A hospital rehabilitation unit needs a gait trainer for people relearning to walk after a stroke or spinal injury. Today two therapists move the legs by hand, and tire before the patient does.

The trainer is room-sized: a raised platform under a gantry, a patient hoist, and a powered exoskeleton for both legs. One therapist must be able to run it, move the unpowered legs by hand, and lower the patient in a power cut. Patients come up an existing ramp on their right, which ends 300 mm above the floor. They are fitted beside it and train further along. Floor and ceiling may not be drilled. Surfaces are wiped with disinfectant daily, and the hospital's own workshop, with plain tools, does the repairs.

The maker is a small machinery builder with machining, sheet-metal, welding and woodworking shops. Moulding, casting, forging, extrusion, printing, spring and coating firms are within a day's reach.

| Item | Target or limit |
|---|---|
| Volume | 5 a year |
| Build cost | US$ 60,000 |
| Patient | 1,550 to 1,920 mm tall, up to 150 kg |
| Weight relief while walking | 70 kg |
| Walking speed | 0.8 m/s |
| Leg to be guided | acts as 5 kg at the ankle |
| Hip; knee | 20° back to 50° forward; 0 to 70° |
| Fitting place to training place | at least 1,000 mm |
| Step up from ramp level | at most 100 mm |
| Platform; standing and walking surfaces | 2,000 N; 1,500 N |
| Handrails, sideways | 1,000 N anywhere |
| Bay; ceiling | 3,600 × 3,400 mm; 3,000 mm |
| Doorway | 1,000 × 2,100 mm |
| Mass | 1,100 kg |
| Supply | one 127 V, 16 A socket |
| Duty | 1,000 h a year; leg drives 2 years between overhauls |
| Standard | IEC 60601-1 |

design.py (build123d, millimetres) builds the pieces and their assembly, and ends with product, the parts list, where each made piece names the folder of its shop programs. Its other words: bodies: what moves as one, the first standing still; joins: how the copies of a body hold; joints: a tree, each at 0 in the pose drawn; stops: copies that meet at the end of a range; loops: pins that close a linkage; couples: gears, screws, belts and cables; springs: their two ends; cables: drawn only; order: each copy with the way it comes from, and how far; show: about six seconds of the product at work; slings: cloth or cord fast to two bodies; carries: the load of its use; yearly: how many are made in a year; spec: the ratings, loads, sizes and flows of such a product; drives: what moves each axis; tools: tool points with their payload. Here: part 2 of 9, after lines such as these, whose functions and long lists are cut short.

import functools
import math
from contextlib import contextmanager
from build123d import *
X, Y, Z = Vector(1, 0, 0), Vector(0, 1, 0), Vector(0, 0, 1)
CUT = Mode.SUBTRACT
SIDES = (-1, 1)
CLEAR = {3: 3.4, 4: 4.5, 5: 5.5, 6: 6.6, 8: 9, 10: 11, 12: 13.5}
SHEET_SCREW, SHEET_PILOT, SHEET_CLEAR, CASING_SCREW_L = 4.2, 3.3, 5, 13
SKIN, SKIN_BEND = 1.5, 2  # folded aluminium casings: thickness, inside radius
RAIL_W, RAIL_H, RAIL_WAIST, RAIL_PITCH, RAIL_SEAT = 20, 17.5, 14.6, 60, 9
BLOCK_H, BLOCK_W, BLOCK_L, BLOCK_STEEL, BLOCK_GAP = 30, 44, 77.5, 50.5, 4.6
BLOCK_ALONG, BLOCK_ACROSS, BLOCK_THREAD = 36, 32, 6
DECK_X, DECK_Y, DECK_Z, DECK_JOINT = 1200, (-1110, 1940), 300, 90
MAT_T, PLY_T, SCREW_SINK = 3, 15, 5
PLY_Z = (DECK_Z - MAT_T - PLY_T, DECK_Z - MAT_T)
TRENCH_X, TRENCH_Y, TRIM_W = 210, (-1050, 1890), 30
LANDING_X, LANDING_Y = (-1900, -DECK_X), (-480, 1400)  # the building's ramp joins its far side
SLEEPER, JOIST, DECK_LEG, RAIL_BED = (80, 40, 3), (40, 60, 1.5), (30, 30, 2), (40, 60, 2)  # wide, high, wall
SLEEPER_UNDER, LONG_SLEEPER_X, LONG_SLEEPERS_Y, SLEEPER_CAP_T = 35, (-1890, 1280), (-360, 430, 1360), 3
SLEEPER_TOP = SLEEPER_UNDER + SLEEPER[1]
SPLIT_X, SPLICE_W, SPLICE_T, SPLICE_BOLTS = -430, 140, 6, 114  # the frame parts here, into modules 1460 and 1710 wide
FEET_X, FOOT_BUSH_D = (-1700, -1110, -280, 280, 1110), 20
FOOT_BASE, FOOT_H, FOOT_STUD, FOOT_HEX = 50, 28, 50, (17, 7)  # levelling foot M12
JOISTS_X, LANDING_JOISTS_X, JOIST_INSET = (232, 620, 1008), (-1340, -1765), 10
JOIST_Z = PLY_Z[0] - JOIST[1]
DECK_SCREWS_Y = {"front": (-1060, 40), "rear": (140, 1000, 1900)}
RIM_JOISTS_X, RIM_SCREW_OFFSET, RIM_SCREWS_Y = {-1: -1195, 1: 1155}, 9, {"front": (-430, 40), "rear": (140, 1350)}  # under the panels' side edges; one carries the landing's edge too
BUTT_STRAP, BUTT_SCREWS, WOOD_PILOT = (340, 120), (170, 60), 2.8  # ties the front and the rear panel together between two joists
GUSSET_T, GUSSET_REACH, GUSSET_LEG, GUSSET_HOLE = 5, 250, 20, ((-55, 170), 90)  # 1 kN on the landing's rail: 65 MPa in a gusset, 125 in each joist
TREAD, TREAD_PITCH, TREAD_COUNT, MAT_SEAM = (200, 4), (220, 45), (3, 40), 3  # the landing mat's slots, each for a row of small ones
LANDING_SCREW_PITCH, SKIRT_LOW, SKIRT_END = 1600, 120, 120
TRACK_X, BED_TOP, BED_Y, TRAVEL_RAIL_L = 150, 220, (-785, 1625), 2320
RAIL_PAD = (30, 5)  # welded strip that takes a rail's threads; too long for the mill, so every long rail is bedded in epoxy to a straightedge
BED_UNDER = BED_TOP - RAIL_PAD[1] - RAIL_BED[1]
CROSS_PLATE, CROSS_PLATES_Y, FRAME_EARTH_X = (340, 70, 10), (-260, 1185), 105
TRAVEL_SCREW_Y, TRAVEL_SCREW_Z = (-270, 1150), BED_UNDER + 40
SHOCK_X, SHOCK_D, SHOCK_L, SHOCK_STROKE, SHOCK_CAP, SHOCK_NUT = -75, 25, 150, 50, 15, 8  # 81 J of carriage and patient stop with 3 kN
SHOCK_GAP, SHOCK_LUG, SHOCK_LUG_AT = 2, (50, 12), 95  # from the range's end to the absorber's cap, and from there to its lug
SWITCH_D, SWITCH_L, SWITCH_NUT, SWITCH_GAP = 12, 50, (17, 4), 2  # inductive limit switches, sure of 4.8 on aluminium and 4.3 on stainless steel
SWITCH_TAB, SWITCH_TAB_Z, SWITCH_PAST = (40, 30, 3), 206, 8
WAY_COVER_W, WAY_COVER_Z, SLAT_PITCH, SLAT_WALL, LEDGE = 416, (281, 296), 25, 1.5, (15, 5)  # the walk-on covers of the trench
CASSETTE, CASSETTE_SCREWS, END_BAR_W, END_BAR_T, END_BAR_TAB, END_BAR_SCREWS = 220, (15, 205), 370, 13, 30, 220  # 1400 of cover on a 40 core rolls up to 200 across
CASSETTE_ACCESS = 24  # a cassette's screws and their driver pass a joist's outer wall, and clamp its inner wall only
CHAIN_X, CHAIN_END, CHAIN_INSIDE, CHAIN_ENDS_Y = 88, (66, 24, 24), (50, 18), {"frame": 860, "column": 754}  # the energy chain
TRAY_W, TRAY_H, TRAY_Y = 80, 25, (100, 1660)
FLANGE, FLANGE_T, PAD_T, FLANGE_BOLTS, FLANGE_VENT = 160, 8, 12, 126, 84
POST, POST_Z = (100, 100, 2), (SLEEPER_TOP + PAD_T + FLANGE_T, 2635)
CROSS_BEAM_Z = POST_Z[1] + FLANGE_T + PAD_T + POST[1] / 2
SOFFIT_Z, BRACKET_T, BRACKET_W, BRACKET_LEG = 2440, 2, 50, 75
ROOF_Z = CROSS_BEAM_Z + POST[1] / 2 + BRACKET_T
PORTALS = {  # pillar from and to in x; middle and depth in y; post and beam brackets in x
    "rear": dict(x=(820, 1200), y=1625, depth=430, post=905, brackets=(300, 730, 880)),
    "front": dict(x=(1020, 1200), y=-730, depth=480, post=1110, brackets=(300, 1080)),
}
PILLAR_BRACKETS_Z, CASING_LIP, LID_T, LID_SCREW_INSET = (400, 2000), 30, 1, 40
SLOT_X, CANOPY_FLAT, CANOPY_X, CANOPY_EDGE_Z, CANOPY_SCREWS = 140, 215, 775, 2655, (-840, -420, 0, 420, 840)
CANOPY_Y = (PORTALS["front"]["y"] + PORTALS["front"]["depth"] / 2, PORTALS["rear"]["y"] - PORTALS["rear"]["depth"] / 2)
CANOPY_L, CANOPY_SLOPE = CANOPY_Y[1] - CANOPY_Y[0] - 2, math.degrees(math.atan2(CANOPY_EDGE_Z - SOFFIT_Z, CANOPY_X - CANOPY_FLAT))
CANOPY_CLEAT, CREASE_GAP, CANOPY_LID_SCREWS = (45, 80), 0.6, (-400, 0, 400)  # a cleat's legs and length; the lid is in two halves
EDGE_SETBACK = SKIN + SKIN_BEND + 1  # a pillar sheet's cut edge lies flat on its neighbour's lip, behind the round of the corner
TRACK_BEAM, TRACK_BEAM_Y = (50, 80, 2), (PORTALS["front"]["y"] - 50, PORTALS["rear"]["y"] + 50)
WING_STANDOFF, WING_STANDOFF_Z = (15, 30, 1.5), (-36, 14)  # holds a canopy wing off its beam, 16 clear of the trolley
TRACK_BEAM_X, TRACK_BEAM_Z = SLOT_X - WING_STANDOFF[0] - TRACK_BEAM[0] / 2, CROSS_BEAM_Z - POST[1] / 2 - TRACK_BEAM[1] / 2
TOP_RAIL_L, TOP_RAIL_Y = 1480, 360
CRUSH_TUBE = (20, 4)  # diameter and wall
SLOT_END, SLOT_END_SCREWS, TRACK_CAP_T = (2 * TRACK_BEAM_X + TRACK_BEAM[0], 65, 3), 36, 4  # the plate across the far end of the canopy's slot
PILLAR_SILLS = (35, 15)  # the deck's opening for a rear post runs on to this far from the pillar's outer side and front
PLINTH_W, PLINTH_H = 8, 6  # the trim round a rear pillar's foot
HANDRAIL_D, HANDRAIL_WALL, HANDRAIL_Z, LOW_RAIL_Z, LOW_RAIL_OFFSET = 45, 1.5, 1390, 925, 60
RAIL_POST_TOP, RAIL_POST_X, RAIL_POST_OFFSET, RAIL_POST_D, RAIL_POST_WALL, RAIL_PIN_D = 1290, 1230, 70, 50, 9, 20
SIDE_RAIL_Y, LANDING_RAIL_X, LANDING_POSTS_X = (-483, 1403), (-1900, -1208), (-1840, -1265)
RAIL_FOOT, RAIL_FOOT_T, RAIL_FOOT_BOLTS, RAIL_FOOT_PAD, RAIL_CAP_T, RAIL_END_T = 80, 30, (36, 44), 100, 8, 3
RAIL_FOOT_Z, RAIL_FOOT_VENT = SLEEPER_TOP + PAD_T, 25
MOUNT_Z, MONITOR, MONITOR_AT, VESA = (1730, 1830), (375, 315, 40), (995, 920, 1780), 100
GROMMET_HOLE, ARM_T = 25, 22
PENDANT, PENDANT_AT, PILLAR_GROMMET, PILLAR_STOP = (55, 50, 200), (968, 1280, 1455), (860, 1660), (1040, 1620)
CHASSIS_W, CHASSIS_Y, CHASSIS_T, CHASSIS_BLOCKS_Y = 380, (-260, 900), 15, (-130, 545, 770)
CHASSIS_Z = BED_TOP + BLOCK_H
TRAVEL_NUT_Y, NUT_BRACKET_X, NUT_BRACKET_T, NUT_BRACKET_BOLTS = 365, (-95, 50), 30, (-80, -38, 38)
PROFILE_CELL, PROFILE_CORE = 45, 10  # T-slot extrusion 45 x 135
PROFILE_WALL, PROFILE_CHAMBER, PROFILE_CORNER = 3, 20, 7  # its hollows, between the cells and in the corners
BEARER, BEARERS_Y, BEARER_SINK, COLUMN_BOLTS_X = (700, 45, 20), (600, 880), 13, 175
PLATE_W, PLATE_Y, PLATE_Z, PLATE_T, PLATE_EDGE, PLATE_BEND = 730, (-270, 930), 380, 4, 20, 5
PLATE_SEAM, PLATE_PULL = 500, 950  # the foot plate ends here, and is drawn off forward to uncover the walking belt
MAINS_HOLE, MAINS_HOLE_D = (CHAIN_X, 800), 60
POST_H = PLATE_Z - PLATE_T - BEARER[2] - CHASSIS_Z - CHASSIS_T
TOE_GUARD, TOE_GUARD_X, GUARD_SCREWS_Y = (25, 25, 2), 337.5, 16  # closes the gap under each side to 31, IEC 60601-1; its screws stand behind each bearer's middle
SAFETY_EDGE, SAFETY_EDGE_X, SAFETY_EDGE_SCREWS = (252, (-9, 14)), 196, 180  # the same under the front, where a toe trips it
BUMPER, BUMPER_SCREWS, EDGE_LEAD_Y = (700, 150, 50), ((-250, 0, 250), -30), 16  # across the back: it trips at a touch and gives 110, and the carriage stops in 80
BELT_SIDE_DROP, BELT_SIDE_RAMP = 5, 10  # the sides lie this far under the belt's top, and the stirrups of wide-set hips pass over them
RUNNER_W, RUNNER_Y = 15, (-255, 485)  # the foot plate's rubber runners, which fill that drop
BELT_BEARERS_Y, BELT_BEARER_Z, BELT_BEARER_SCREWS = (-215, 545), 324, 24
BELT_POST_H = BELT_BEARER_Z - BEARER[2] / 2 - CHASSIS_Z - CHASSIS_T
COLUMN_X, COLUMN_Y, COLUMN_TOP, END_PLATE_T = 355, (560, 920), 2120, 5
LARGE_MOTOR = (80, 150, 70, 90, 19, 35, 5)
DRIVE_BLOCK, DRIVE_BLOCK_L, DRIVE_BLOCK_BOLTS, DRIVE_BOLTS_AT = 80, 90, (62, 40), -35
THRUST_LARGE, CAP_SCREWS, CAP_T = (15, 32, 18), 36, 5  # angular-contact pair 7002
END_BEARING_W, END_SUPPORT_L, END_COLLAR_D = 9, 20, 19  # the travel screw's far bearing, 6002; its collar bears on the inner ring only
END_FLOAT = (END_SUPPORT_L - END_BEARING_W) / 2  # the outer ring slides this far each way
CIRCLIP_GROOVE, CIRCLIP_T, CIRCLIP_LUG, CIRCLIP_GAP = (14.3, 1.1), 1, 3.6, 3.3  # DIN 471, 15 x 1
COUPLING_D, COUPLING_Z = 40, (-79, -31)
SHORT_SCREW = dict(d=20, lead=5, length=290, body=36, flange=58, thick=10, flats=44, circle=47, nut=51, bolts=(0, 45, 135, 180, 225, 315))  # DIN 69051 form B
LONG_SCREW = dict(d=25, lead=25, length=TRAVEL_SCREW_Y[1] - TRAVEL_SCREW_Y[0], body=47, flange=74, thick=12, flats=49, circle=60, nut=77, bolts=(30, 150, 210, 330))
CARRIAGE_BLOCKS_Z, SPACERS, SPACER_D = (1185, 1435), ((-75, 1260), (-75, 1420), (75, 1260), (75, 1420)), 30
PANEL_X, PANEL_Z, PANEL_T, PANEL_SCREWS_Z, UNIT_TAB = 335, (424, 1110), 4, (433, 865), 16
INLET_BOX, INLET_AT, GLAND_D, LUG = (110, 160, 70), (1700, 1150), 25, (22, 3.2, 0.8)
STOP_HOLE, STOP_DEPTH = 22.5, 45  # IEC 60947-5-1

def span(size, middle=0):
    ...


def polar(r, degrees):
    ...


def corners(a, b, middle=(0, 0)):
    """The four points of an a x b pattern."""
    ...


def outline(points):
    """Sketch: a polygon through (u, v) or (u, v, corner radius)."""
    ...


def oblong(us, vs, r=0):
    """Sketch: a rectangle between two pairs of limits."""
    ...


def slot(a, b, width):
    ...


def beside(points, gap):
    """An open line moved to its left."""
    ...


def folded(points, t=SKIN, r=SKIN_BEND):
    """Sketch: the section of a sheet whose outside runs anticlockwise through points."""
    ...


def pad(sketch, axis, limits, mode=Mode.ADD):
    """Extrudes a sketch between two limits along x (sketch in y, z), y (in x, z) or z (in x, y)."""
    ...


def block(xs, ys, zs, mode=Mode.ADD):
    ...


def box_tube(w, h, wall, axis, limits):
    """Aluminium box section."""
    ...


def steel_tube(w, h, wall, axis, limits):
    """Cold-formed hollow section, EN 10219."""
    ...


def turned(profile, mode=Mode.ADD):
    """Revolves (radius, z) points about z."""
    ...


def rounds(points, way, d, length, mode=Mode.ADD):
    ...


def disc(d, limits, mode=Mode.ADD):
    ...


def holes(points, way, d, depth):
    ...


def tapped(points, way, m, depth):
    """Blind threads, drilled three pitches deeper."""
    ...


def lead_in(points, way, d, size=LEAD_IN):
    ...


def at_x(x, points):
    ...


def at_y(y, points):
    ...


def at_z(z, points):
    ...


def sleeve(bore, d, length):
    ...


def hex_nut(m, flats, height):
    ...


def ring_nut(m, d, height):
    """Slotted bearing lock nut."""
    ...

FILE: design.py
def rail_section(play=0):
    w, n, h = RAIL_W / 2 + play, RAIL_WAIST / 2 + play, RAIL_H
    half = [(w, 0), (w, 0.45 * h), (n, 0.58 * h), (n, 0.68 * h), (w, 0.8 * h), (w, h + play)]
    return outline(half + [(-u, v) for u, v in half[::-1]])


def rail_holes(length):
    count = int((length - 14) // RAIL_PITCH) + 1
    return [(k - (count - 1) / 2) * RAIL_PITCH for k in range(count)]


def rail_screws(length):
    """Long, lightly loaded rails are screwed at every second hole."""
    return rail_holes(length)[::2 if length > 500 else 1]


def profile_rail(length):
    with BuildPart() as rail:
        pad(rail_section(), "x", span(length))
        with Locations(*[(x, 0, RAIL_H) for x in rail_holes(length)]):
            CounterBoreHole(3, 4.75, RAIL_H - RAIL_SEAT)
    return rail.part


def make_rail_block():
    with BuildPart() as runner:
        block(span(BLOCK_STEEL), span(BLOCK_W), (BLOCK_GAP, BLOCK_H))
        block(span(BLOCK_L), span(BLOCK_W - 1.5), (BLOCK_GAP, BLOCK_H - 1.5))  # end caps and seals
        pad(rail_section(0.05), "x", span(BLOCK_L), CUT)
        holes(at_z(BLOCK_H, corners(BLOCK_ALONG, BLOCK_ACROSS)), -Z, 5, BLOCK_THREAD + 1)
    return runner.part


# ---------------------------------------------------------------- deck

def steel_length(section, axis, limits):
    with BuildPart() as length:
        steel_tube(*section, axis, limits)
    return length.part


def sleeper(ends):
    with BuildPart() as beam:
        steel_tube(*SLEEPER, "x", ends)
        holes([(x, 0, -SLEEPER[1] / 2) for x in FEET_X if ends[0] < x < ends[1]], Z, FOOT_BUSH_D, SLEEPER[1])
    return beam.part


def make_portal_sleeper():
    return sleeper((SPLIT_X + SPLICE_T, DECK_X))


def make_portal_sleeper_end():
    return sleeper((-DECK_X, SPLIT_X - SPLICE_T))


def make_long_sleeper():
    return sleeper((SPLIT_X + SPLICE_T, LONG_SLEEPER_X[1]))


def make_landing_sleeper():
    return sleeper((LONG_SLEEPER_X[0], SPLIT_X - SPLICE_T))


def make_splice_plate():
    w, h, _ = SLEEPER
    with BuildPart() as plate:
        pad(oblong(span(SPLICE_W), span(h), 4), "z", (0, SPLICE_T))
        pad(oblong(span(w - 20), span(h - 20), 6), "z", (0, SPLICE_T), CUT)  # vent
        holes([(x, 0, 0) for x in span(SPLICE_BOLTS)], Z, CLEAR[10], SPLICE_T)
    return plate.part


def make_sleeper_cap():
    w, h, wall = SLEEPER
    with BuildPart() as plate:
        pad(oblong(span(w), span(h), 2 * wall), "z", (0, SLEEPER_CAP_T))
    return plate.part


def make_foot_bush():
    return sleeve(12, FOOT_BUSH_D, SLEEPER[1])


def make_levelling_stud():
    """With its swivelling pad."""
    flats, height = FOOT_HEX
    with BuildPart() as stud:
        turned([(0, 0), (FOOT_BASE / 2, 0), (FOOT_BASE / 2, 4, 1.5), (13.5, 11.5), (11.5, 15), (0, 15)])
        disc(9, (0, FOOT_H))
        disc(12, (FOOT_H, FOOT_H + FOOT_STUD))
        with BuildSketch(Plane.XY.offset(FOOT_H)):
            RegularPolygon(flats / 2, 6, major_radius=False)
        extrude(amount=-height)
    return stud.part


def deck_leg(top):
    with BuildPart() as leg:
        steel_tube(*DECK_LEG, "z", (0, top - SLEEPER_TOP))
        holes([(0, 0, 30)], Y, 4.5, DECK_LEG[1])  # vent for welding
    return leg.part


def make_deck_leg():
    return deck_leg(JOIST_Z)


def make_bed_leg():
    return deck_leg(BED_UNDER)


def joist(ends, screws_y):
    with BuildPart() as beam:
        steel_tube(*JOIST, "y", (ends[0] + JOIST_INSET, ends[1] - JOIST_INSET))
        holes([(0, y, 0) for y in screws_y], Z, SHEET_PILOT, JOIST[1])
    return beam.part


def make_deck_joist():
    """Its -x wall looks to the trench; it has pilot holes in top and bottom, and is turned over for the other side."""
    screws_y = sum(DECK_SCREWS_Y.values(), ())
    bolts = [(0, end - s * y, 0) for s, end in zip(SIDES, TRENCH_Y) for y in CASSETTE_SCREWS]
    with BuildPart() as beam:
        add(joist(DECK_Y, screws_y))
        holes([(0, y, 0) for y in screws_y], -Z, SHEET_PILOT, JOIST[1])
        holes(bolts, -X, CLEAR[6], JOIST[0])
        holes(bolts, X, CASSETTE_ACCESS, JOIST[0])
    return beam.part


def joist_gap():
    return 2 * JOISTS_X[0] - JOIST[0]


def make_cross_joist():
    """Carries the panels' edges at each end of the trench."""
    with BuildPart() as beam:
        steel_tube(*JOIST, "x", span(joist_gap()))
        holes([(0, 0, 0)], -Z, 4.5, JOIST[1])  # vent for welding
    return beam.part


def cover_mouths():
    return TRENCH_Y[0] + CASSETTE, TRENCH_Y[1] - CASSETTE


def make_cover_ledge():
    (w, t), (front, back) = LEDGE, cover_mouths()
    with BuildPart() as strip:
        block(span(w), (front + 2, back - 2), (-t, 0))
    return strip.part


def cassette_screws(x):
    return [(x, CASSETTE - y, JOIST_Z + JOIST[1] / 2) for y in CASSETTE_SCREWS]


def make_cover_cassette():
    """Its lid lies flush with the deck, and its mouth on y = 0."""
    w = TRENCH_X - 1
    with BuildPart() as case:
        pad(outline([(0, PLY_Z[0]), (0, DECK_Z - CASSETTE, 40), (CASSETTE - 1, DECK_Z - CASSETTE, 40), (CASSETTE - 1, PLY_Z[0])]), "x", span(joist_gap()))
        pad(outline([(-w, 0), (w, 0), (w, CASSETTE - 1, 8), (-w, CASSETTE - 1, 8)]), "z", (PLY_Z[0], DECK_Z))
        block(span(WAY_COVER_W), (0, SLAT_PITCH), WAY_COVER_Z, CUT)
        for s in SIDES:
            holes(cassette_screws(s * joist_gap() / 2), X * -s, 6, 14)
    return case.part


def way_cover(length):
    """The drawn-out part of a fabric band, with the hollow slats that are bonded to it."""
    low, top = WAY_COVER_Z[0] + SLAT_WALL, WAY_COVER_Z[1]
    with BuildPart() as band:
        block(span(WAY_COVER_W), (-length, SLAT_PITCH), WAY_COVER_Z)
        with Locations(*[(0, -y, (low + top) / 2) for y in range(SLAT_PITCH, length, SLAT_PITCH)]):
            Box(WAY_COVER_W, 1, top - low, mode=CUT)
        with Locations(*[(0, SLAT_PITCH / 2 - y, (low + top) / 2) for y in range(0, length, SLAT_PITCH)]):
            Box(WAY_COVER_W, SLAT_PITCH - 1 - 2 * SLAT_WALL, top - low - 2 * SLAT_WALL, mode=CUT)
    return band.part


def make_front_way_cover():
    return way_cover(CHASSIS_Y[0] - END_BAR_T - cover_mouths()[0])


def make_rear_way_cover():
    return way_cover(cover_mouths()[1] - CHASSIS_Y[1] - END_BAR_T)


def make_cover_end_bar():
    """Its tabs lie on the chassis, whose edge is y = 0."""
    seat = CHASSIS_Z + CHASSIS_T
    with BuildPart() as bar:
        block(span(END_BAR_W), (3, END_BAR_T), (seat, WAY_COVER_Z[1]))
        for x in span(END_BAR_SCREWS):
            block(span(END_BAR_TAB, x), (-END_BAR_TAB, 3), (seat, seat + 4))
            holes([(x, -END_BAR_TAB / 2, seat)], Z, CLEAR[6], 4)
    return bar.part


def make_trench_trim():
    with BuildPart() as strip:
        block(span(TRIM_W), TRENCH_Y, (0, MAT_T))
    return strip.part


def make_landing_joist():
    """Drilled to lie under the landing or under the deck's rim."""
    with BuildPart() as beam:
        add(joist(LANDING_Y, span(LANDING_SCREW_PITCH, sum(LANDING_Y) / 2)))
        holes([(RIM_SCREW_OFFSET, y, 0) for ys in RIM_SCREWS_Y.values() for y in ys], Z, SHEET_PILOT, JOIST[1])
    return beam.part


def make_landing_gusset():
    """Straddles the sleeper beside a handrail's pad, and leads the post's moment into a joist."""
    w, _, wall = SLEEPER
    jaw, toe, back = w / 2 + 0.25, w / 2 + GUSSET_LEG, LANDING_Y[1] - LONG_SLEEPERS_Y[-1] - JOIST_INSET - 5
    low, under, top = SLEEPER_UNDER + 2 * wall, JOIST_Z + 4 * wall, PLY_Z[0] - 4 * wall
    with BuildPart() as plate:
        pad(outline([(jaw, low), (toe, low, 3), (toe, RAIL_FOOT_Z, 10), (back, SKIRT_LOW + 10, 20), (back, top, 5), (-GUSSET_REACH, top, 5), (-GUSSET_REACH, under, 10),
                     (-toe, low, 5), (-jaw, low), (-jaw, SLEEPER_TOP, wall), (jaw, SLEEPER_TOP, wall)]), "x", span(GUSSET_T))
        holes(at_x(-GUSSET_T / 2, GUSSET_HOLE[:1]), X, GUSSET_HOLE[1], GUSSET_T)
    return plate.part


def make_rail_bed():
    with BuildPart() as bed:
        steel_tube(*RAIL_BED, "y", span(BED_Y[1] - BED_Y[0]))
        holes([(0, y, 0) for y in rail_screws(TRAVEL_RAIL_L)], Z, 5, RAIL_BED[1])
    return bed.part


def rail_pad(length):
    w, t = RAIL_PAD
    with BuildPart() as strip:
        block(span(w), span(length), (-t, 0))
        holes([(0, y, 0) for y in rail_screws(length)], -Z, 5, t)
    return strip.part


def make_bed_pad():
    return rail_pad(TRAVEL_RAIL_L)


def make_track_pad():
    return rail_pad(TOP_RAIL_L)


def make_cross_plate():
    w, d, t = CROSS_PLATE
    with BuildPart() as plate:
        pad(oblong(span(w), span(d), 3), "z", (0, t))
        holes(at_z(0, corners(*DRIVE_BLOCK_BOLTS)), Z, 6, t)
        holes([(FRAME_EARTH_X, 0, 0)], Z, 5, t)
    return plate.part


def make_trench_tray():
    """The energy chain lies in it."""
    with BuildPart() as tray:
        pad(folded([(-TRAY_W / 2, TRAY_H), (-TRAY_W / 2, 0), (TRAY_W / 2, 0), (TRAY_W / 2, TRAY_H)]), "y", TRAY_Y)
        holes(at_z(0, chain_screws(0, CHAIN_ENDS_Y["frame"])), Z, SHEET_PILOT, SKIN)
    return tray.part


def make_shock_lug():
    (w, t), foot = SHOCK_LUG, BED_UNDER - TRAVEL_SCREW_Z
    with BuildPart() as lug:
        pad(outline([(-w / 2, foot), (w / 2, foot), (w / 2, w / 2, 15), (-w / 2, w / 2, 15)]), "y", span(t))
        holes([(0, -t / 2, 0)], Y, SHOCK_D + 0.5, t)
    return lug.part


def make_shock_absorber():
    """z runs from the face that is struck."""
    front = SHOCK_CAP + SHOCK_STROKE
    with BuildPart() as body:
        disc(SHOCK_D, (front, front + SHOCK_L))
        disc(8, (SHOCK_CAP, front))
        disc(22, (0, SHOCK_CAP))
    return body.part


def make_shock_nut():
    return hex_nut(SHOCK_D, 32, SHOCK_NUT)


def make_switch_tab():
    w, d, t = SWITCH_TAB
    with BuildPart() as tab:
        block(span(w), span(d), (0, t))
        disc(SWITCH_D + 0.5, (0, t), CUT)
    return tab.part


def make_limit_switch():
    """Its sensing face lies on z = 0 and looks along +z."""
    with BuildPart() as switch:
        disc(SWITCH_D, (-SWITCH_L, 0))
    return switch.part


def make_switch_nut():
    return hex_nut(SWITCH_D, *SWITCH_NUT)


def skirt_runs():
    """The line of each skirt along the deck's edge, anticlockwise."""
    (front, back), (left, inner) = DECK_Y, LANDING_X
    return {"Front skirt": [(-DECK_X, LANDING_Y[0] - 2), (-DECK_X, front), (DECK_X, front), (DECK_X, LANDING_Y[0] - 2)],
            "Side skirt": [(DECK_X, LANDING_Y[0]), (DECK_X, LANDING_Y[1])],
            "Rear skirt": [(DECK_X, LANDING_Y[1] + 2), (DECK_X, back), (-DECK_X, back), (-DECK_X, LANDING_Y[1] + 2)],
            "Landing skirt": [(inner - 2, LANDING_Y[1]), (left, LANDING_Y[1]), (left, LANDING_Y[0]), (inner - 2, LANDING_Y[0])]}


def skirt_screws(*names):
    """Two screws into the plywood's edge on each straight of these skirts: (place, outward)."""
    found = []
    for line in (skirt_runs()[name] for name in names):
        for a, b in zip(line, line[1:]):
            a, b = Vector(*a, sum(PLY_Z) / 2), Vector(*b, sum(PLY_Z) / 2)
            run = (b - a).normalized()
            found += [(a + run * SKIRT_END, run.cross(Z)), (b - run * SKIRT_END, run.cross(Z))]
    return found


def skirt(name):
    with BuildPart() as sheet:
        pad(folded(beside(skirt_runs()[name], -SKIN)), "z", (SKIRT_LOW, PLY_Z[1]))
        for place, out in skirt_screws(name):
            holes([place], out, SHEET_CLEAR, SKIN)
    return sheet.part


def make_front_skirt():
    return skirt("Front skirt")


def make_side_skirt():
    return skirt("Side skirt")


def make_rear_skirt():
    return skirt("Rear skirt")


def make_landing_skirt():
    return skirt("Landing skirt")


def butt_straps(s):
    return [(s * (near + far) / 2, DECK_JOINT) for near, far in zip(JOISTS_X, JOISTS_X[1:])]


def butt_screws(end, s):
    return [(x, y) for middle in butt_straps(s) for x, y in corners(*BUTT_SCREWS, middle) if (y > DECK_JOINT) == (end == "rear")]


def make_butt_strap():
    w, d = BUTT_STRAP
    with BuildPart() as strap:
        pad(oblong(span(w), span(d), 3), "z", (0, PLY_T))
        holes(at_z(0, corners(*BUTT_SCREWS)), Z, WOOD_PILOT, PLY_T)
    return strap.part


def deck_screws(end, s):
    return [(s * x, y) for x in JOISTS_X[::2] for y in DECK_SCREWS_Y[end]] + [(RIM_JOISTS_X[s] + RIM_SCREW_OFFSET, y) for y in RIM_SCREWS_Y[end]]


def landing_screws():
    return [(x, y) for x in LANDING_JOISTS_X for y in span(LANDING_SCREW_PITCH, sum(LANDING_Y) / 2)]


def deck_edge(end, trench=TRENCH_X, r=8):
    """A quarter of the deck's outline, from the trench round to the side or back again."""
    if end == "front":
        x, (near, far) = PORTALS[end]["post"] - FLANGE / 2 - 5, span(FLANGE + 10, PORTALS[end]["y"])
        notch = [(DECK_X, near, 3), (x, near, 8), (x, far, 8), (DECK_X, far, 3)]
        return [(trench, DECK_JOINT, 0), (trench, TRENCH_Y[0], r), (0, TRENCH_Y[0], 0), (0, DECK_Y[0], 0), (DECK_X, DECK_Y[0], 3), *notch, (DECK_X, DECK_JOINT, 0)]
    return [(DECK_X, DECK_JOINT, 0), (DECK_X, DECK_Y[1], 3), (0, DECK_Y[1], 0), (0, TRENCH_Y[1], 0), (trench, TRENCH_Y[1], r), (trench, DECK_JOINT, 0)]


def post_opening(s):
    (inner, _), (_, back) = (span(FLANGE + 10, PORTALS["rear"][key]) for key in ("post", "y"))
    return oblong(sorted((s * inner, s * (DECK_X - PILLAR_SILLS[0]))), (CANOPY_Y[1] + PILLAR_SILLS[1], back), 8)


def plywood_panel(edge, screw_places, opening=None):
    with BuildPart() as panel:
        pad(edge, "z", (0, PLY_T))
        if opening:
            pad(opening, "z", (0, PLY_T), CUT)
        with Locations(*at_z(PLY_T, screw_places)):
            CounterBoreHole(SHEET_CLEAR / 2, 6, SCREW_SINK)
        for place, out in skirt_screws(*skirt_runs()):
            if edge.is_inside((place.X - out.X, place.Y - out.Y, 0)):
                holes([(place.X, place.Y, PLY_T / 2)], -out, WOOD_PILOT, 26)
    return panel.part


def deck_panel(end, s):
    return plywood_panel(outline([(s * x, y, r) for x, y, r in deck_edge(end)][::s]), deck_screws(end, s) + butt_screws(end, s), post_opening(s) if end == "rear" else None)


def make_front_panel_left():
    return deck_panel("front", 1)


def make_front_panel_right():
    return deck_panel("front", -1)


def make_rear_panel_left():
    return deck_panel("rear", 1)


def make_rear_panel_right():
    return deck_panel("rear", -1)


def make_landing_panel():
    return plywood_panel(oblong(LANDING_X, LANDING_Y, 3), landing_screws())


def make_deck_mat():
    with BuildPart() as mat:
        pad(outline([p for end in DECK_SCREWS_Y for p in deck_edge(end, TRENCH_X + TRIM_W, 0)[1:-1]]), "z", span(MAT_T))
        pad(post_opening(1), "z", span(MAT_T), CUT)
    return mat.part


def make_landing_mat():
    far, near = LANDING_X
    with BuildPart() as mat:
        pad(oblong((far, near - MAT_SEAM), LANDING_Y, 3), "z", span(MAT_T))
        with BuildSketch():
            with Locations((sum(LANDING_X) / 2, sum(LANDING_Y) / 2)), GridLocations(*TREAD_PITCH, *TREAD_COUNT):
                SlotOverall(*TREAD)
        extrude(amount=MAT_T, both=True, mode=CUT)
    return mat.part


# ---------------------------------------------------------------- gantry

def make_post():
    with BuildPart() as post:
        steel_tube(*POST, "z", (0, POST_Z[1] - POST_Z[0]))
    return post.part


def post_plate(t, hole):
    with BuildPart() as plate:
        pad(oblong(span(FLANGE), span(FLANGE), 10), "z", (0, t))
        holes(at_z(0, corners(FLANGE_BOLTS, FLANGE_BOLTS)), Z, hole, t)
        disc(FLANGE_VENT, (0, t), CUT)
    return plate.part


def make_post_flange():
    with BuildPart() as flange:
        add(post_plate(FLANGE_T, CLEAR[12]))
        pad(oblong(span(POST[0] - 12), span(POST[1] - 12), 8), "z", (0, FLANGE_T), CUT)
    return flange.part


def make_post_pad():
    return post_plate(PAD_T, 12)


def cross_beam(end):
    with BuildPart() as beam:
        steel_tube(*POST, "x", span(2 * PORTALS[end]["post"] + FLANGE))
        holes([(s * TRACK_BEAM_X, 0, -POST[1] / 2) for s in SIDES], Z, CRUSH_TUBE[0], POST[1])
    return beam.part


def make_rear_beam():
    return cross_beam("rear")


def make_front_beam():
    return cross_beam("front")


def make_track_beam():
    h = TRACK_BEAM[1]
    with BuildPart() as beam:
        steel_tube(*TRACK_BEAM, "y", TRACK_BEAM_Y)
        holes([(0, p["y"], -h / 2) for p in PORTALS.values()], Z, CRUSH_TUBE[0], h)
        holes([(0, TOP_RAIL_Y + y, 0) for y in rail_screws(TOP_RAIL_L)], -Z, 5, h)
    return beam.part


def make_wing_standoff():
    w = WING_STANDOFF[0]
    with BuildPart() as tube:
        steel_tube(*WING_STANDOFF, "z", WING_STANDOFF_Z)
        holes([(-w / 2, 0, 0)], X, SHEET_PILOT, w)
    return tube.part


def slot_end_screws(xs):
    return [(x, z) for x in xs for z in span(SLOT_END_SCREWS, SOFFIT_Z + SLOT_END[1] / 2)]


def make_track_cap():
    """Closes a track beam, and reaches down to the slot's end plate."""
    w, h, wall = TRACK_BEAM
    with BuildPart() as plate:
        pad(oblong(span(w), (SOFFIT_Z, TRACK_BEAM_Z + h / 2), 2 * wall), "y", (0, TRACK_CAP_T))
        holes(at_y(0, slot_end_screws([0])), Y, 5, TRACK_CAP_T)
    return plate.part


def make_slot_end_plate():
    w, h, t = SLOT_END
    with BuildPart() as plate:
        pad(oblong(span(w), (SOFFIT_Z, SOFFIT_Z + h), 4), "y", (-t, 0))
        holes(at_y(0, slot_end_screws(span(2 * TRACK_BEAM_X))), -Y, CLEAR[5], t)
    return plate.part


def crush_tube(length):
    d, wall = CRUSH_TUBE
    return sleeve(d - 2 * wall, d, length)


def make_beam_crush_tube():
    return crush_tube(POST[1])


def make_track_crush_tube():
    return crush_tube(TRACK_BEAM[1])


def casing_bracket(width, lid=False):
    """Spans a casing of this outer width; its web lies on z = 0, half a post above its screws."""
    h = width / 2 - SKIN
    with BuildPart() as bracket:
        pad(folded([(h, -BRACKET_LEG), (h, BRACKET_T), (-h, BRACKET_T), (-h, -BRACKET_LEG)], BRACKET_T), "y", span(BRACKET_W))
        holes([(-h, 0, -POST[0] / 2)], X, SHEET_PILOT, 2 * h)
        if lid:
            holes([(x, 0, 0) for x in span(width - 2 * LID_SCREW_INSET)], Z, SHEET_PILOT, BRACKET_T)
    return bracket.part


def pillar_width(end):
    return PORTALS[end]["x"][1] - PORTALS[end]["x"][0]


def make_rear_pillar_bracket():
    return casing_bracket(pillar_width("rear"))


def make_front_pillar_bracket():
    return casing_bracket(pillar_width("front"))


def make_rear_beam_bracket():
    return casing_bracket(PORTALS["rear"]["depth"], lid=True)


def make_front_beam_bracket():
    return casing_bracket(PORTALS["front"]["depth"], lid=True)


def pillar_casing(end):
    """A pillar's face, with the lip that a side is screwed to."""
    w, d = pillar_width(end) / 2, PORTALS[end]["depth"] / 2
    pad(folded([(SKIN - w, CASING_LIP - d), (SKIN - w, -d), (w - EDGE_SETBACK, -d)]), "z", (0, SOFFIT_Z - DECK_Z))
    holes([(SKIN - w, CASING_LIP - 12 - d, z - DECK_Z) for z in PILLAR_BRACKETS_Z], X, SHEET_PILOT, SKIN)


def pillar_side(end):
    """A pillar's side, with the lip that is bonded behind a face."""
    w, d = pillar_width(end) / 2, PORTALS[end]["depth"] / 2
    pad(folded([(w - CASING_LIP, SKIN - d), (w, SKIN - d), (w, d - EDGE_SETBACK)]), "z", (0, SOFFIT_Z - DECK_Z))
    holes([(w, y, z - DECK_Z) for y in (0, d - CASING_LIP + 12) for z in PILLAR_BRACKETS_Z], -X, SHEET_CLEAR, SKIN)


def make_front_pillar_side():
    with BuildPart() as casing:
        pillar_side("front")
    return casing.part


def make_rear_pillar_side():
    with BuildPart() as casing:
        pillar_side("rear")
    return casing.part


def make_monitor_pillar_side():
    side, y, z = pillar_width("rear") / 2, INLET_AT[0] - PORTALS["rear"]["y"], INLET_AT[1] - DECK_Z
    with BuildPart() as casing:
        pillar_side("rear")
        holes([(side, y, z)], -X, GLAND_D + 0.5, SKIN)
        holes([(side, y, v) for v in span(INLET_BOX[1] + UNIT_TAB, z)], -X, SHEET_PILOT, SKIN)
    return casing.part


def make_front_pillar_casing():
    with BuildPart() as casing:
        pillar_casing("front")
    return casing.part


def make_rear_pillar_casing():
    with BuildPart() as casing:
        pillar_casing("rear")
    return casing.part


def make_monitor_pillar_casing():
    rear = PORTALS["rear"]
    middle, face = sum(rear["x"]) / 2, -rear["depth"] / 2
    with BuildPart() as casing:
        pillar_casing("rear")
        holes([(rear["post"] - middle, face, z - DECK_Z) for z in MOUNT_Z], Y, CLEAR[6], SKIN)
        holes([(PILLAR_GROMMET[0] - middle, face, PILLAR_GROMMET[1] - DECK_Z)], Y, GROMMET_HOLE, SKIN)
        holes([(PILLAR_STOP[0] - middle, face, PILLAR_STOP[1] - DECK_Z)], Y, STOP_HOLE, SKIN)
    return casing.part


def make_pillar_plinth():
    """Covers the mat's edge along a rear pillar's front and inner side."""
    w, d = pillar_width("rear"), PORTALS["rear"]["depth"]
    with BuildPart() as trim:
        pad(outline([(-PLINTH_W, -PLINTH_W, PLINTH_W), (w, -PLINTH_W, 3), (w, 0), (0, 0), (0, d), (-PLINTH_W, d, 3)]), "z", span(PLINTH_H))
    return trim.part


def beam_casing(end, near=SLOT_X + SKIN, far=DECK_X - SKIN - SKIN_BEND):
    p = PORTALS[end]
    d, top = p["depth"] / 2, ROOF_Z - SOFFIT_Z
    with BuildPart() as casing:
        pad(folded([(-d, top), (-d, 0), (d, 0), (d, top)]), "x", (near, far))
        pad(oblong((p["post"] - POST[0] / 2 - 5, p["x"][1] + 20), span(POST[0] + 10), 5), "z", (0, SKIN), CUT)
        holes([(x, -d, CROSS_BEAM_Z - SOFFIT_Z) for x in p["brackets"]], Y, SHEET_CLEAR, 2 * d)
    return casing.part


def make_rear_beam_casing():
    return beam_casing("rear", far=CANOPY_X)


def make_rear_corner_casing():
    return beam_casing("rear", near=CANOPY_X + 1)


def make_front_beam_casing():
    return beam_casing("front")


def lid_screws(end):
    return corners(2 * PORTALS[end]["brackets"][-1], PORTALS[end]["depth"] - 2 * LID_SCREW_INSET)


def beam_lid(end):
    w, low = PORTALS[end]["x"][1], SOFFIT_Z - ROOF_Z
    with BuildPart() as lid:
        pad(folded([(w, low), (w, LID_T), (-w, LID_T), (-w, low)], LID_T), "y", span(PORTALS[end]["depth"]))
        holes(at_z(0, lid_screws(end)), Z, SHEET_CLEAR, LID_T)
        holes([(x, 0, 0) for x in span(2 * TRACK_BEAM_X)], Z, 20, LID_T)
    return lid.part


def make_rear_beam_lid():
    return beam_lid("rear")


def make_front_beam_lid():
    return beam_lid("front")


def make_slot_lip():
    with BuildPart() as lip:
        pad(folded([(SLOT_X, TRACK_BEAM_Z + 25 - SOFFIT_Z), (SLOT_X, 0), (CANOPY_FLAT, 0)]), "y", span(CANOPY_L))
        holes([(SLOT_X, y, TRACK_BEAM_Z - SOFFIT_Z) for y in CANOPY_SCREWS], X, CLEAR[5], SKIN)
    return lip.part


def make_canopy_wing():
    """Its slope runs along x from the crease."""
    edge, up = X * math.hypot(CANOPY_X - CANOPY_FLAT, CANOPY_EDGE_Z - SOFFIT_Z), Z.rotate(Axis.Y, CANOPY_SLOPE)
    top = edge + up * (ROOF_Z - SKIN_BEND - CANOPY_EDGE_Z)
    with BuildPart() as wing:
        pad(folded([(CREASE_GAP, 0), (edge.X, 0), (top.X, top.Z)]), "y", span(CANOPY_L))
        holes([edge + up * (ROOF_Z - 18 - CANOPY_EDGE_Z) + Y * (middle + y) for middle in lid_middles() for y in CANOPY_LID_SCREWS], up.cross(Y), SHEET_PILOT, SKIN)
    return wing.part


def make_canopy_cleat():
    """Bonded over the crease between a slot lip and its wing"""
    leg, length = CANOPY_CLEAT
    with BuildPart() as cleat:
        pad(folded(beside([(-leg, 0), (0, 0), polar(leg, CANOPY_SLOPE)], SKIN)), "y", span(length))
    return cleat.part


def lid_middles():
    return span(CANOPY_L / 2 + 0.5)


def make_canopy_lid():
    w = CANOPY_X + LID_T
    with BuildPart() as lid:
        pad(folded([(w, -CASING_LIP), (w, LID_T), (-w, LID_T), (-w, -CASING_LIP)], LID_T), "y", span(CANOPY_L / 2 - 0.5))
        holes([(-w, y, -18) for y in CANOPY_LID_SCREWS], X, SHEET_CLEAR, 2 * w)
    return lid.part


def make_travel_rail():
    return profile_rail(TRAVEL_RAIL_L)


def make_top_rail():
    return profile_rail(TOP_RAIL_L)


# ---------------------------------------------------------------- handrails, monitor and pendant

def make_handrail_pad():
    with BuildPart() as plate:
        pad(oblong(span(RAIL_FOOT_PAD), span(SLEEPER[0]), 3), "z", (0, PAD_T))  # as wide as the sleeper, so that it bears on its side walls
        holes(at_z(0, corners(*RAIL_FOOT_BOLTS)), Z, 8, PAD_T)
    return plate.part


def make_handrail_foot():
    with BuildPart() as plate:
        block(span(RAIL_FOOT), (-RAIL_POST_OFFSET - RAIL_FOOT / 2, SLEEPER[0] / 2 - 5), (0, RAIL_FOOT_T))
        holes(at_z(0, corners(*RAIL_FOOT_BOLTS)), Z, CLEAR[8], RAIL_FOOT_T)
        holes([(0, -RAIL_POST_OFFSET, 0)], Z, RAIL_FOOT_VENT, RAIL_FOOT_T)
    return plate.part

def make_handrail_post():
    foot = RAIL_FOOT_Z + RAIL_FOOT_T
    with BuildPart() as post:
        add(sleeve(RAIL_POST_D - 2 * RAIL_POST_WALL, RAIL_POST_D, RAIL_POST_TOP - foot))
        holes([(0, 0, LOW_RAIL_Z - foot)], -X, RAIL_PIN_D, HANDRAIL_D)
    return post.part


def make_handrail_cap():
    with BuildPart() as cap:
        add(sleeve(RAIL_PIN_D, RAIL_POST_D, RAIL_CAP_T))
    return cap.part


def rail_pin(length):
    with BuildPart() as pin:
        disc(RAIL_PIN_D, (0, length))
    return pin.part


def make_handrail_stem():
    return rail_pin(HANDRAIL_Z - RAIL_POST_TOP - 15)


def make_handrail_stud():
    return rail_pin(LOW_RAIL_OFFSET - 20)


def handrail(ends, posts):
    with BuildPart() as rail:
        disc(HANDRAIL_D, ends)
        disc(HANDRAIL_D - 2 * HANDRAIL_WALL, ends, CUT)
        holes([(0, 0, z) for z in posts], X, RAIL_PIN_D, HANDRAIL_D)
    return rail.part


def make_side_handrail():
    return handrail(SIDE_RAIL_Y, [y - RAIL_POST_OFFSET for y in LONG_SLEEPERS_Y])


def make_landing_handrail():
    return handrail(LANDING_RAIL_X, LANDING_POSTS_X)


def make_handrail_end():
    with BuildPart() as end:
        disc(HANDRAIL_D, (0, RAIL_END_T))
    return end.part


def outrigger_length():
    return (PORTALS["rear"]["depth"] - POST[1]) / 2 - SKIN - FLANGE_T


def make_outrigger():
    """Carries the monitor arm from the post to the casing's face"""
    return steel_length(POST, "z", (0, outrigger_length()))


def make_outrigger_plate():
    with BuildPart() as plate:
        pad(oblong(span(POST[0] + 10), span(POST[1] + 30), 5), "z", (0, FLANGE_T))
        holes([(0, v, 0) for v in span(MOUNT_Z[1] - MOUNT_Z[0])], Z, 6, FLANGE_T)
        disc(50, (0, FLANGE_T), CUT)  # vent
    return plate.part


def make_monitor():
    w, h, d = MONITOR
    with BuildPart() as monitor:
        pad(oblong(span(w), span(h), 6), "y", span(d))
        chamfer(monitor.edges().group_by(Axis.Y)[-1], 5)
        block(span(w - 36), (-d / 2, 3 - d / 2), span(h - 44, 4), CUT)
        rounds([(0, -d / 2, 9 - h / 2)], -Y, 7, 1)  # power button
        holes(at_y(d / 2, corners(VESA, VESA)), -Y, 4, 10)  # VESA 100
    return monitor.part


def make_monitor_screen():
    w, h, d = MONITOR
    with BuildPart() as screen:
        block(span(w - 36), (2 - d / 2, 3 - d / 2), span(h - 44, 4))
    return screen.part


def make_monitor_arm():
    """Its wall plate lies on y = 0."""
    x, reach = MONITOR_AT[0] - PORTALS["rear"]["post"], MONITOR_AT[1] + MONITOR[2] / 2 - CANOPY_Y[1]
    z = MONITOR_AT[2] - sum(MOUNT_Z) / 2
    with BuildPart() as arm:
        pad(oblong(span(90), span(160), 8), "y", (-4, 0))
        block(span(30), (-30, -4), (-30, 30))
        pad(slot((0, -30), (130, reach / 2), 36), "z", (-ARM_T, 0))
        pad(slot((130, reach / 2), (x, reach + 20), 36), "z", (0, ARM_T))
        pad(oblong(span(VESA + 18, x), span(VESA + 18, z), 8), "y", (reach, reach + 3))
        holes([(0, 0, v) for v in span(MOUNT_Z[1] - MOUNT_Z[0])], -Y, CLEAR[6], 4)
        holes(at_y(reach, corners(VESA, VESA, (x, z))), Y, CLEAR[4], 3)
    return arm.part


def make_grommet():
    r = GROMMET_HOLE / 2
    with BuildPart() as grommet:
        turned([(r - 3, -3), (r + 3, -3), (r + 3, 0), (r, 0), (r, SKIN), (r + 1, SKIN), (r - 0.5, SKIN + 3), (r - 3, SKIN + 3)])
    return grommet.part


def make_pendant():
    w, d, h = PENDANT
    with BuildPart() as case:
        pad(outline([(-w / 2 + 8, -h / 2, 4), (4, -h / 2), (4, h / 2), (-w / 2, h / 2, 16), (-w / 2, 25, 8), (-w / 2 + 8, 15)]), "y", span(d))
    return case.part


def make_pendant_face():
    w, d, h = PENDANT
    with BuildPart() as face:
        pad(outline([(4, -h / 2), (w / 2 - 6, -h / 2, 4), (w / 2 - 6, 10), (w / 2 + 4, 25, 8), (w / 2 + 4, h / 2 - 15, 16), (4, h / 2 - 5)]), "y", span(d))
        rounds([(w / 2 - 6, 0, z) for z in (-70, -45, -20)], X, 16, 3)  # raise, lower, stop
    return face.part


# ---------------------------------------------------------------- screw drives

def make_axis_motor():
    return servo_stator(*LARGE_MOTOR)


def make_axis_motor_rotor():
    return servo_rotor(*LARGE_MOTOR)


def make_large_thrust_outer():
    return bearing_ring(*THRUST_LARGE, True)


def make_large_thrust_inner():
    return bearing_ring(*THRUST_LARGE, False)


def make_end_bearing_outer():
    return bearing_ring(*THRUST_LARGE[:2], 9, True)


def make_end_bearing_inner():
    return bearing_ring(*THRUST_LARGE[:2], 9, False)


def make_large_lock_nut():
    return ring_nut(THRUST_LARGE[0], 25, 10)


def make_drive_block():
    _, seat, width = THRUST_LARGE
    back = -DRIVE_BLOCK_L
    with BuildPart() as body:
        block(span(DRIVE_BLOCK), span(DRIVE_BLOCK), (back, 0))
        disc(seat, (-width, 0), CUT)
        lead_in([(0, 0, 0)], -Z, seat)
        disc(seat - 4, (back, 0), CUT)
        disc(COUPLING_D + 6, (back, -width - 4), CUT)
        disc(LARGE_MOTOR[2], (back, back + 4), CUT)
        lead_in([(0, 0, back)], Z, LARGE_MOTOR[2])
        tapped(at_z(back, motor_bolts(LARGE_MOTOR[3])), Z, 5, 14)
        tapped(at_z(0, corners(CAP_SCREWS, CAP_SCREWS)), -Z, 4, 12)
        holes(at_y(-DRIVE_BLOCK / 2, corners(*DRIVE_BLOCK_BOLTS, (0, DRIVE_BOLTS_AT))), Y, CLEAR[6], DRIVE_BLOCK)
        holes([(0, 0, z) for z in (COUPLING_Z[0] + 8, COUPLING_Z[1] - 8)], Y, 14, DRIVE_BLOCK)  # way to the coupling's screws
    return body.part


def make_bearing_cap():
    with BuildPart() as cap:
        pad(oblong(span(CAP_SCREWS + 16), span(CAP_SCREWS + 16), 5), "z", (0, CAP_T))
        disc(27, (0, CAP_T), CUT)
        holes(at_z(0, corners(CAP_SCREWS, CAP_SCREWS)), Z, CLEAR[4], CAP_T)
    return cap.part


def make_coupling():
    with BuildPart() as coupling:
        disc(COUPLING_D, COUPLING_Z)
        disc(12, COUPLING_Z, CUT)
        disc(LARGE_MOTOR[4], (COUPLING_Z[0], COUPLING_Z[0] + 26), CUT)
    return coupling.part


def ball_screw(d, length, tail=0, **_):
    with BuildPart() as screw:
        disc(d, (0, length))
        disc(THRUST_LARGE[0], (-30, length + tail))
        disc(12, (-48, -30))
    return screw.part


def ball_nut(d, body, flange, thick, flats, circle, nut, bolts, **_):
    """Its flange seats on z = 0."""
    with BuildPart() as runner:
        disc(flange, (-thick, 0))
        block(span(flange), span(flats), (-thick, 0), Mode.INTERSECT)
        disc(body, (0, nut - thick))
        disc(d + 0.4, (-thick, nut), CUT)
        holes(at_z(0, nut_bolts(circle, bolts)), -Z, CLEAR[6], thick)
    return runner.part


def nut_bolts(circle, bolts, **_):
    return [polar(circle / 2, a) for a in bolts]


def make_short_screw():
    with BuildPart() as screw:
        add(ball_screw(**SHORT_SCREW))
        holes([(0, 0, SHORT_SCREW["length"])], -Z, 8, 18)
    return screw.part


def make_short_ball_nut():
    return ball_nut(**SHORT_SCREW)


def make_long_screw():
    length, (groove, wide) = LONG_SCREW["length"], CIRCLIP_GROOVE
    bearing_end = length + END_FLOAT + END_BEARING_W
    with BuildPart() as screw:
        add(ball_screw(**LONG_SCREW, tail=END_SUPPORT_L - 2))
        disc(END_COLLAR_D, (length, length + END_FLOAT))
        turned([(groove / 2, bearing_end), (END_COLLAR_D, bearing_end), (END_COLLAR_D, bearing_end + wide), (groove / 2, bearing_end + wide)], CUT)
    return screw.part


def make_circlip():
    r = CIRCLIP_GROOVE[0] / 2
    lugs = [polar(r + CIRCLIP_LUG / 2, 270 + s * 23) for s in SIDES]
    with BuildPart() as ring:
        rounds([(0, 0.4, 0)], Z, 2 * r + CIRCLIP_LUG, CIRCLIP_T)
        rounds(at_z(0, lugs), Z, CIRCLIP_LUG + 0.4, CIRCLIP_T)
        disc(2 * r, (0, CIRCLIP_T), CUT)
        block(span(CIRCLIP_GAP), (-2 * r, 0), (0, CIRCLIP_T), CUT)
        holes(at_z(0, lugs), Z, 1.7, CIRCLIP_T)
    return ring.part


def make_long_ball_nut():
    return ball_nut(**LONG_SCREW)


def make_end_support():
    """Bored right through: the screw's growth and the frame's error only slide the bearing along it."""
    _, seat, _ = THRUST_LARGE
    with BuildPart() as body:
        block(span(DRIVE_BLOCK), span(DRIVE_BLOCK), (0, END_SUPPORT_L))
        disc(seat, (0, END_SUPPORT_L), CUT)
        lead_in([(0, 0, 0)], Z, seat)
        holes([(x, -DRIVE_BLOCK / 2, END_SUPPORT_L / 2) for x in span(DRIVE_BLOCK_BOLTS[0])], Y, CLEAR[6], DRIVE_BLOCK)
    return body.part


def make_nut_bracket():
    """Its wide side strikes the shock absorbers, so that an overrun loads neither screw nor bearings."""
    (left, right), t, top = NUT_BRACKET_X, NUT_BRACKET_T, CHASSIS_Z - TRAVEL_SCREW_Z
    with BuildPart() as bracket:
        pad(outline([(left, -34, 12), (right, -34, 12), (right, top), (left, top)]), "z", (0, t))
        disc(LONG_SCREW["body"] + 0.5, (0, t), CUT)
        lead_in([(0, 0, 0)], Z, LONG_SCREW["body"] + 0.5)
        holes(at_z(0, nut_bolts(**LONG_SCREW)), Z, 6, t)
        tapped([(x, top, t / 2) for x in NUT_BRACKET_BOLTS], -Y, 8, 17)
    return bracket.part


# ---------------------------------------------------------------- carriage and column

def block_screws(places, upright=False):
    """The screws of rail blocks at these places."""
    return [p for place in places for p in corners(*((BLOCK_ACROSS, BLOCK_ALONG) if upright else (BLOCK_ALONG, BLOCK_ACROSS)), place)]


def post_bolts(y):
    return [(k * PROFILE_CELL, y) for k in SIDES]


def belt_posts(ys):
    """Three stand side by side under each bearer."""
    return [(k * PROFILE_CELL, y) for y in ys for k in (-1, 0, 1)]


def make_chassis():
    with BuildPart() as plate:
        pad(oblong(span(CHASSIS_W), CHASSIS_Y, 10), "z", (0, CHASSIS_T))
        for ends in ((-170, 40), (90, 300), (400, 500), (645, 740)):
            pad(oblong(span(220), ends, 20), "z", (0, CHASSIS_T), CUT)
        holes(at_z(0, block_screws([(s * TRACK_X, y) for s in SIDES for y in CHASSIS_BLOCKS_Y], True)), Z, CLEAR[5], CHASSIS_T)
        holes(at_z(0, [p for y in BEARERS_Y for p in post_bolts(y)]), Z, 8, CHASSIS_T)
        holes(at_z(0, belt_posts(BELT_BEARERS_Y)), Z, 6, CHASSIS_T)
        holes(at_z(0, column_bolts()), Z, 10, CHASSIS_T)
        holes([(x, TRAVEL_NUT_Y - NUT_BRACKET_T / 2, 0) for x in NUT_BRACKET_BOLTS], Z, CLEAR[8], CHASSIS_T)
        holes([(x, end - s * END_BAR_TAB / 2, 0) for s, end in zip(SIDES, CHASSIS_Y) for x in span(END_BAR_SCREWS)], Z, 6, CHASSIS_T)
        holes(at_z(0, chain_screws(CHAIN_X, CHAIN_ENDS_Y["column"])), Z, 4, CHASSIS_T)
        holes(at_z(0, [MAINS_HOLE]), Z, MAINS_HOLE_D, CHASSIS_T)
    return plate.part


def slotted_section(cells=(-1, 0, 1)):
    """Outline and cores of the 45 x 135 extrusion, slot 10, or with one cell of the 45 x 45."""
    h, w, line = PROFILE_CELL / 2, len(cells) * PROFILE_CELL / 2, []
    groove = [(-5, 0), (-5, 5), (-10, 5), (-10, 8), (-5, 13), (5, 13), (10, 8), (10, 5), (5, 5), (5, 0)]
    for s in (1, -1):
        line += [(s * (k * PROFILE_CELL + u), s * (v - h)) for k in cells for u, v in groove] + [(s * w, -s * h)]
        line += [(s * (w - v), s * u) for u, v in groove] + [(s * w, s * h)]
    cores = [[(k * PROFILE_CELL + u, v) for u, v in (polar(PROFILE_CORE / 2, a) for a in range(0, 360, 45))] for k in cells]
    inset = PROFILE_WALL + PROFILE_CORNER / 2
    chambers = [(span(PROFILE_CHAMBER, k * PROFILE_CELL - h), span(PROFILE_CELL - 2 * PROFILE_WALL)) for k in cells[1:]]
    chambers += [(span(PROFILE_CORNER, x), span(PROFILE_CORNER, y)) for x, y in corners(2 * (w - inset), 2 * (h - inset))]
    return line, cores + [[(x0, y0), (x1, y0), (x1, y1), (x0, y1)] for (x0, x1), (y0, y1) in chambers]


def slotted_length(length, *cells):
    line, cores = slotted_section(*cells)
    with BuildPart() as profile:
        pad(outline(line), "z", (0, length))
        for core in cores:
            pad(outline(core), "z", (0, length), CUT)
    return profile.part


def make_slotted_post():
    return slotted_length(POST_H)


def make_belt_post():
    return slotted_length(BELT_POST_H, [0])


def make_bearer():
    length, w, t = BEARER
    with BuildPart() as bar:
        block(span(length), span(w), (-t, 0))
        with Locations(*post_bolts(0)):
            CounterBoreHole(CLEAR[8] / 2, 7.5, BEARER_SINK)
        holes([(s * COLUMN_BOLTS_X, 0, 0) for s in SIDES], -Z, CLEAR[10], t)
        tapped([(s * TOE_GUARD_X, GUARD_SCREWS_Y, -t) for s in SIDES], Z, 4, 10)
    return bar.part


def column_bolts():
    return [(s * COLUMN_BOLTS_X, y) for s in SIDES for y in BEARERS_Y]


def make_column_spacer():
    """Stands under a column bolt, so that the column bears on the chassis beside its rail blocks."""
    return sleeve(CLEAR[10], SPACER_D, POST_H)


def toe_guard_screws(x):
    return [(x, y + GUARD_SCREWS_Y) for y in BEARERS_Y]


def make_toe_guard():
    _, h, wall = TOE_GUARD
    with BuildPart() as tube:
        box_tube(*TOE_GUARD, "y", (BELT_BEARERS_Y[1] + BEARER[1] / 2 + 2.5, COLUMN_Y[1]))
        holes(at_z(h / 2, toe_guard_screws(0)), -Z, CLEAR[4], wall)
        holes(at_z(-h / 2, toe_guard_screws(0)), Z, CLEAR[8], wall)  # the screws' heads pass through this wall
    return tube.part


def make_safety_edge():
    """A rubber switching profile on an aluminium carrier, which seats on z = 0."""
    (length, (nose, back)), h = SAFETY_EDGE, TOE_GUARD[1]
    places = [(x, 0, -h) for x in span(SAFETY_EDGE_SCREWS)]
    with BuildPart() as edge:
        pad(outline([(nose, -h, 4), (back, -h), (back, 0), (nose, 0, 4)]), "x", span(length))
        holes(places, Z, CLEAR[4], h)
        holes(places, Z, CLEAR[8], h - TOE_GUARD[2])
    return edge.part


def bumper_screws(y):
    xs, z = BUMPER_SCREWS
    return [(x, y, z) for x in xs]


def make_safety_bumper():
    """A switching foam cushion on an aluminium carrier, which seats on y = 0."""
    w, d, h = BUMPER
    with BuildPart() as bumper:
        pad(outline([(0, -h), (d, -h, 15), (d, 0, 15), (0, 0)]), "x", span(w))
        holes(bumper_screws(0), Y, 5, 12)
    return bumper.part


def plate_pan(ys, line):
    """A plate with its two sides folded down between ys, and one end folded down as the line runs."""
    w = PLATE_W / 2
    pad(folded([(w, -PLATE_EDGE), (w, 0), (-w, 0), (-w, -PLATE_EDGE)], PLATE_T, PLATE_BEND), "y", ys)
    pad(folded(line, PLATE_T, PLATE_BEND), "x", span(PLATE_W - 2 * (PLATE_T + PLATE_BEND)))


def make_foot_plate():
    """Lies on the walking belt, and with its runners on the belt's side plates, while the patient is fitted."""
    front, back = PLATE_Y[0], PLATE_SEAM
    with BuildPart() as plate:
        plate_pan((front + PLATE_T + PLATE_BEND, back), [(back, 0), (front, 0), (front, -PLATE_EDGE)])
    return plate.part


def make_plate_runner():
    with BuildPart() as runner:
        pad(oblong(span(RUNNER_W), RUNNER_Y, 3), "z", (-BELT_SIDE_DROP, 0))
    return runner.part
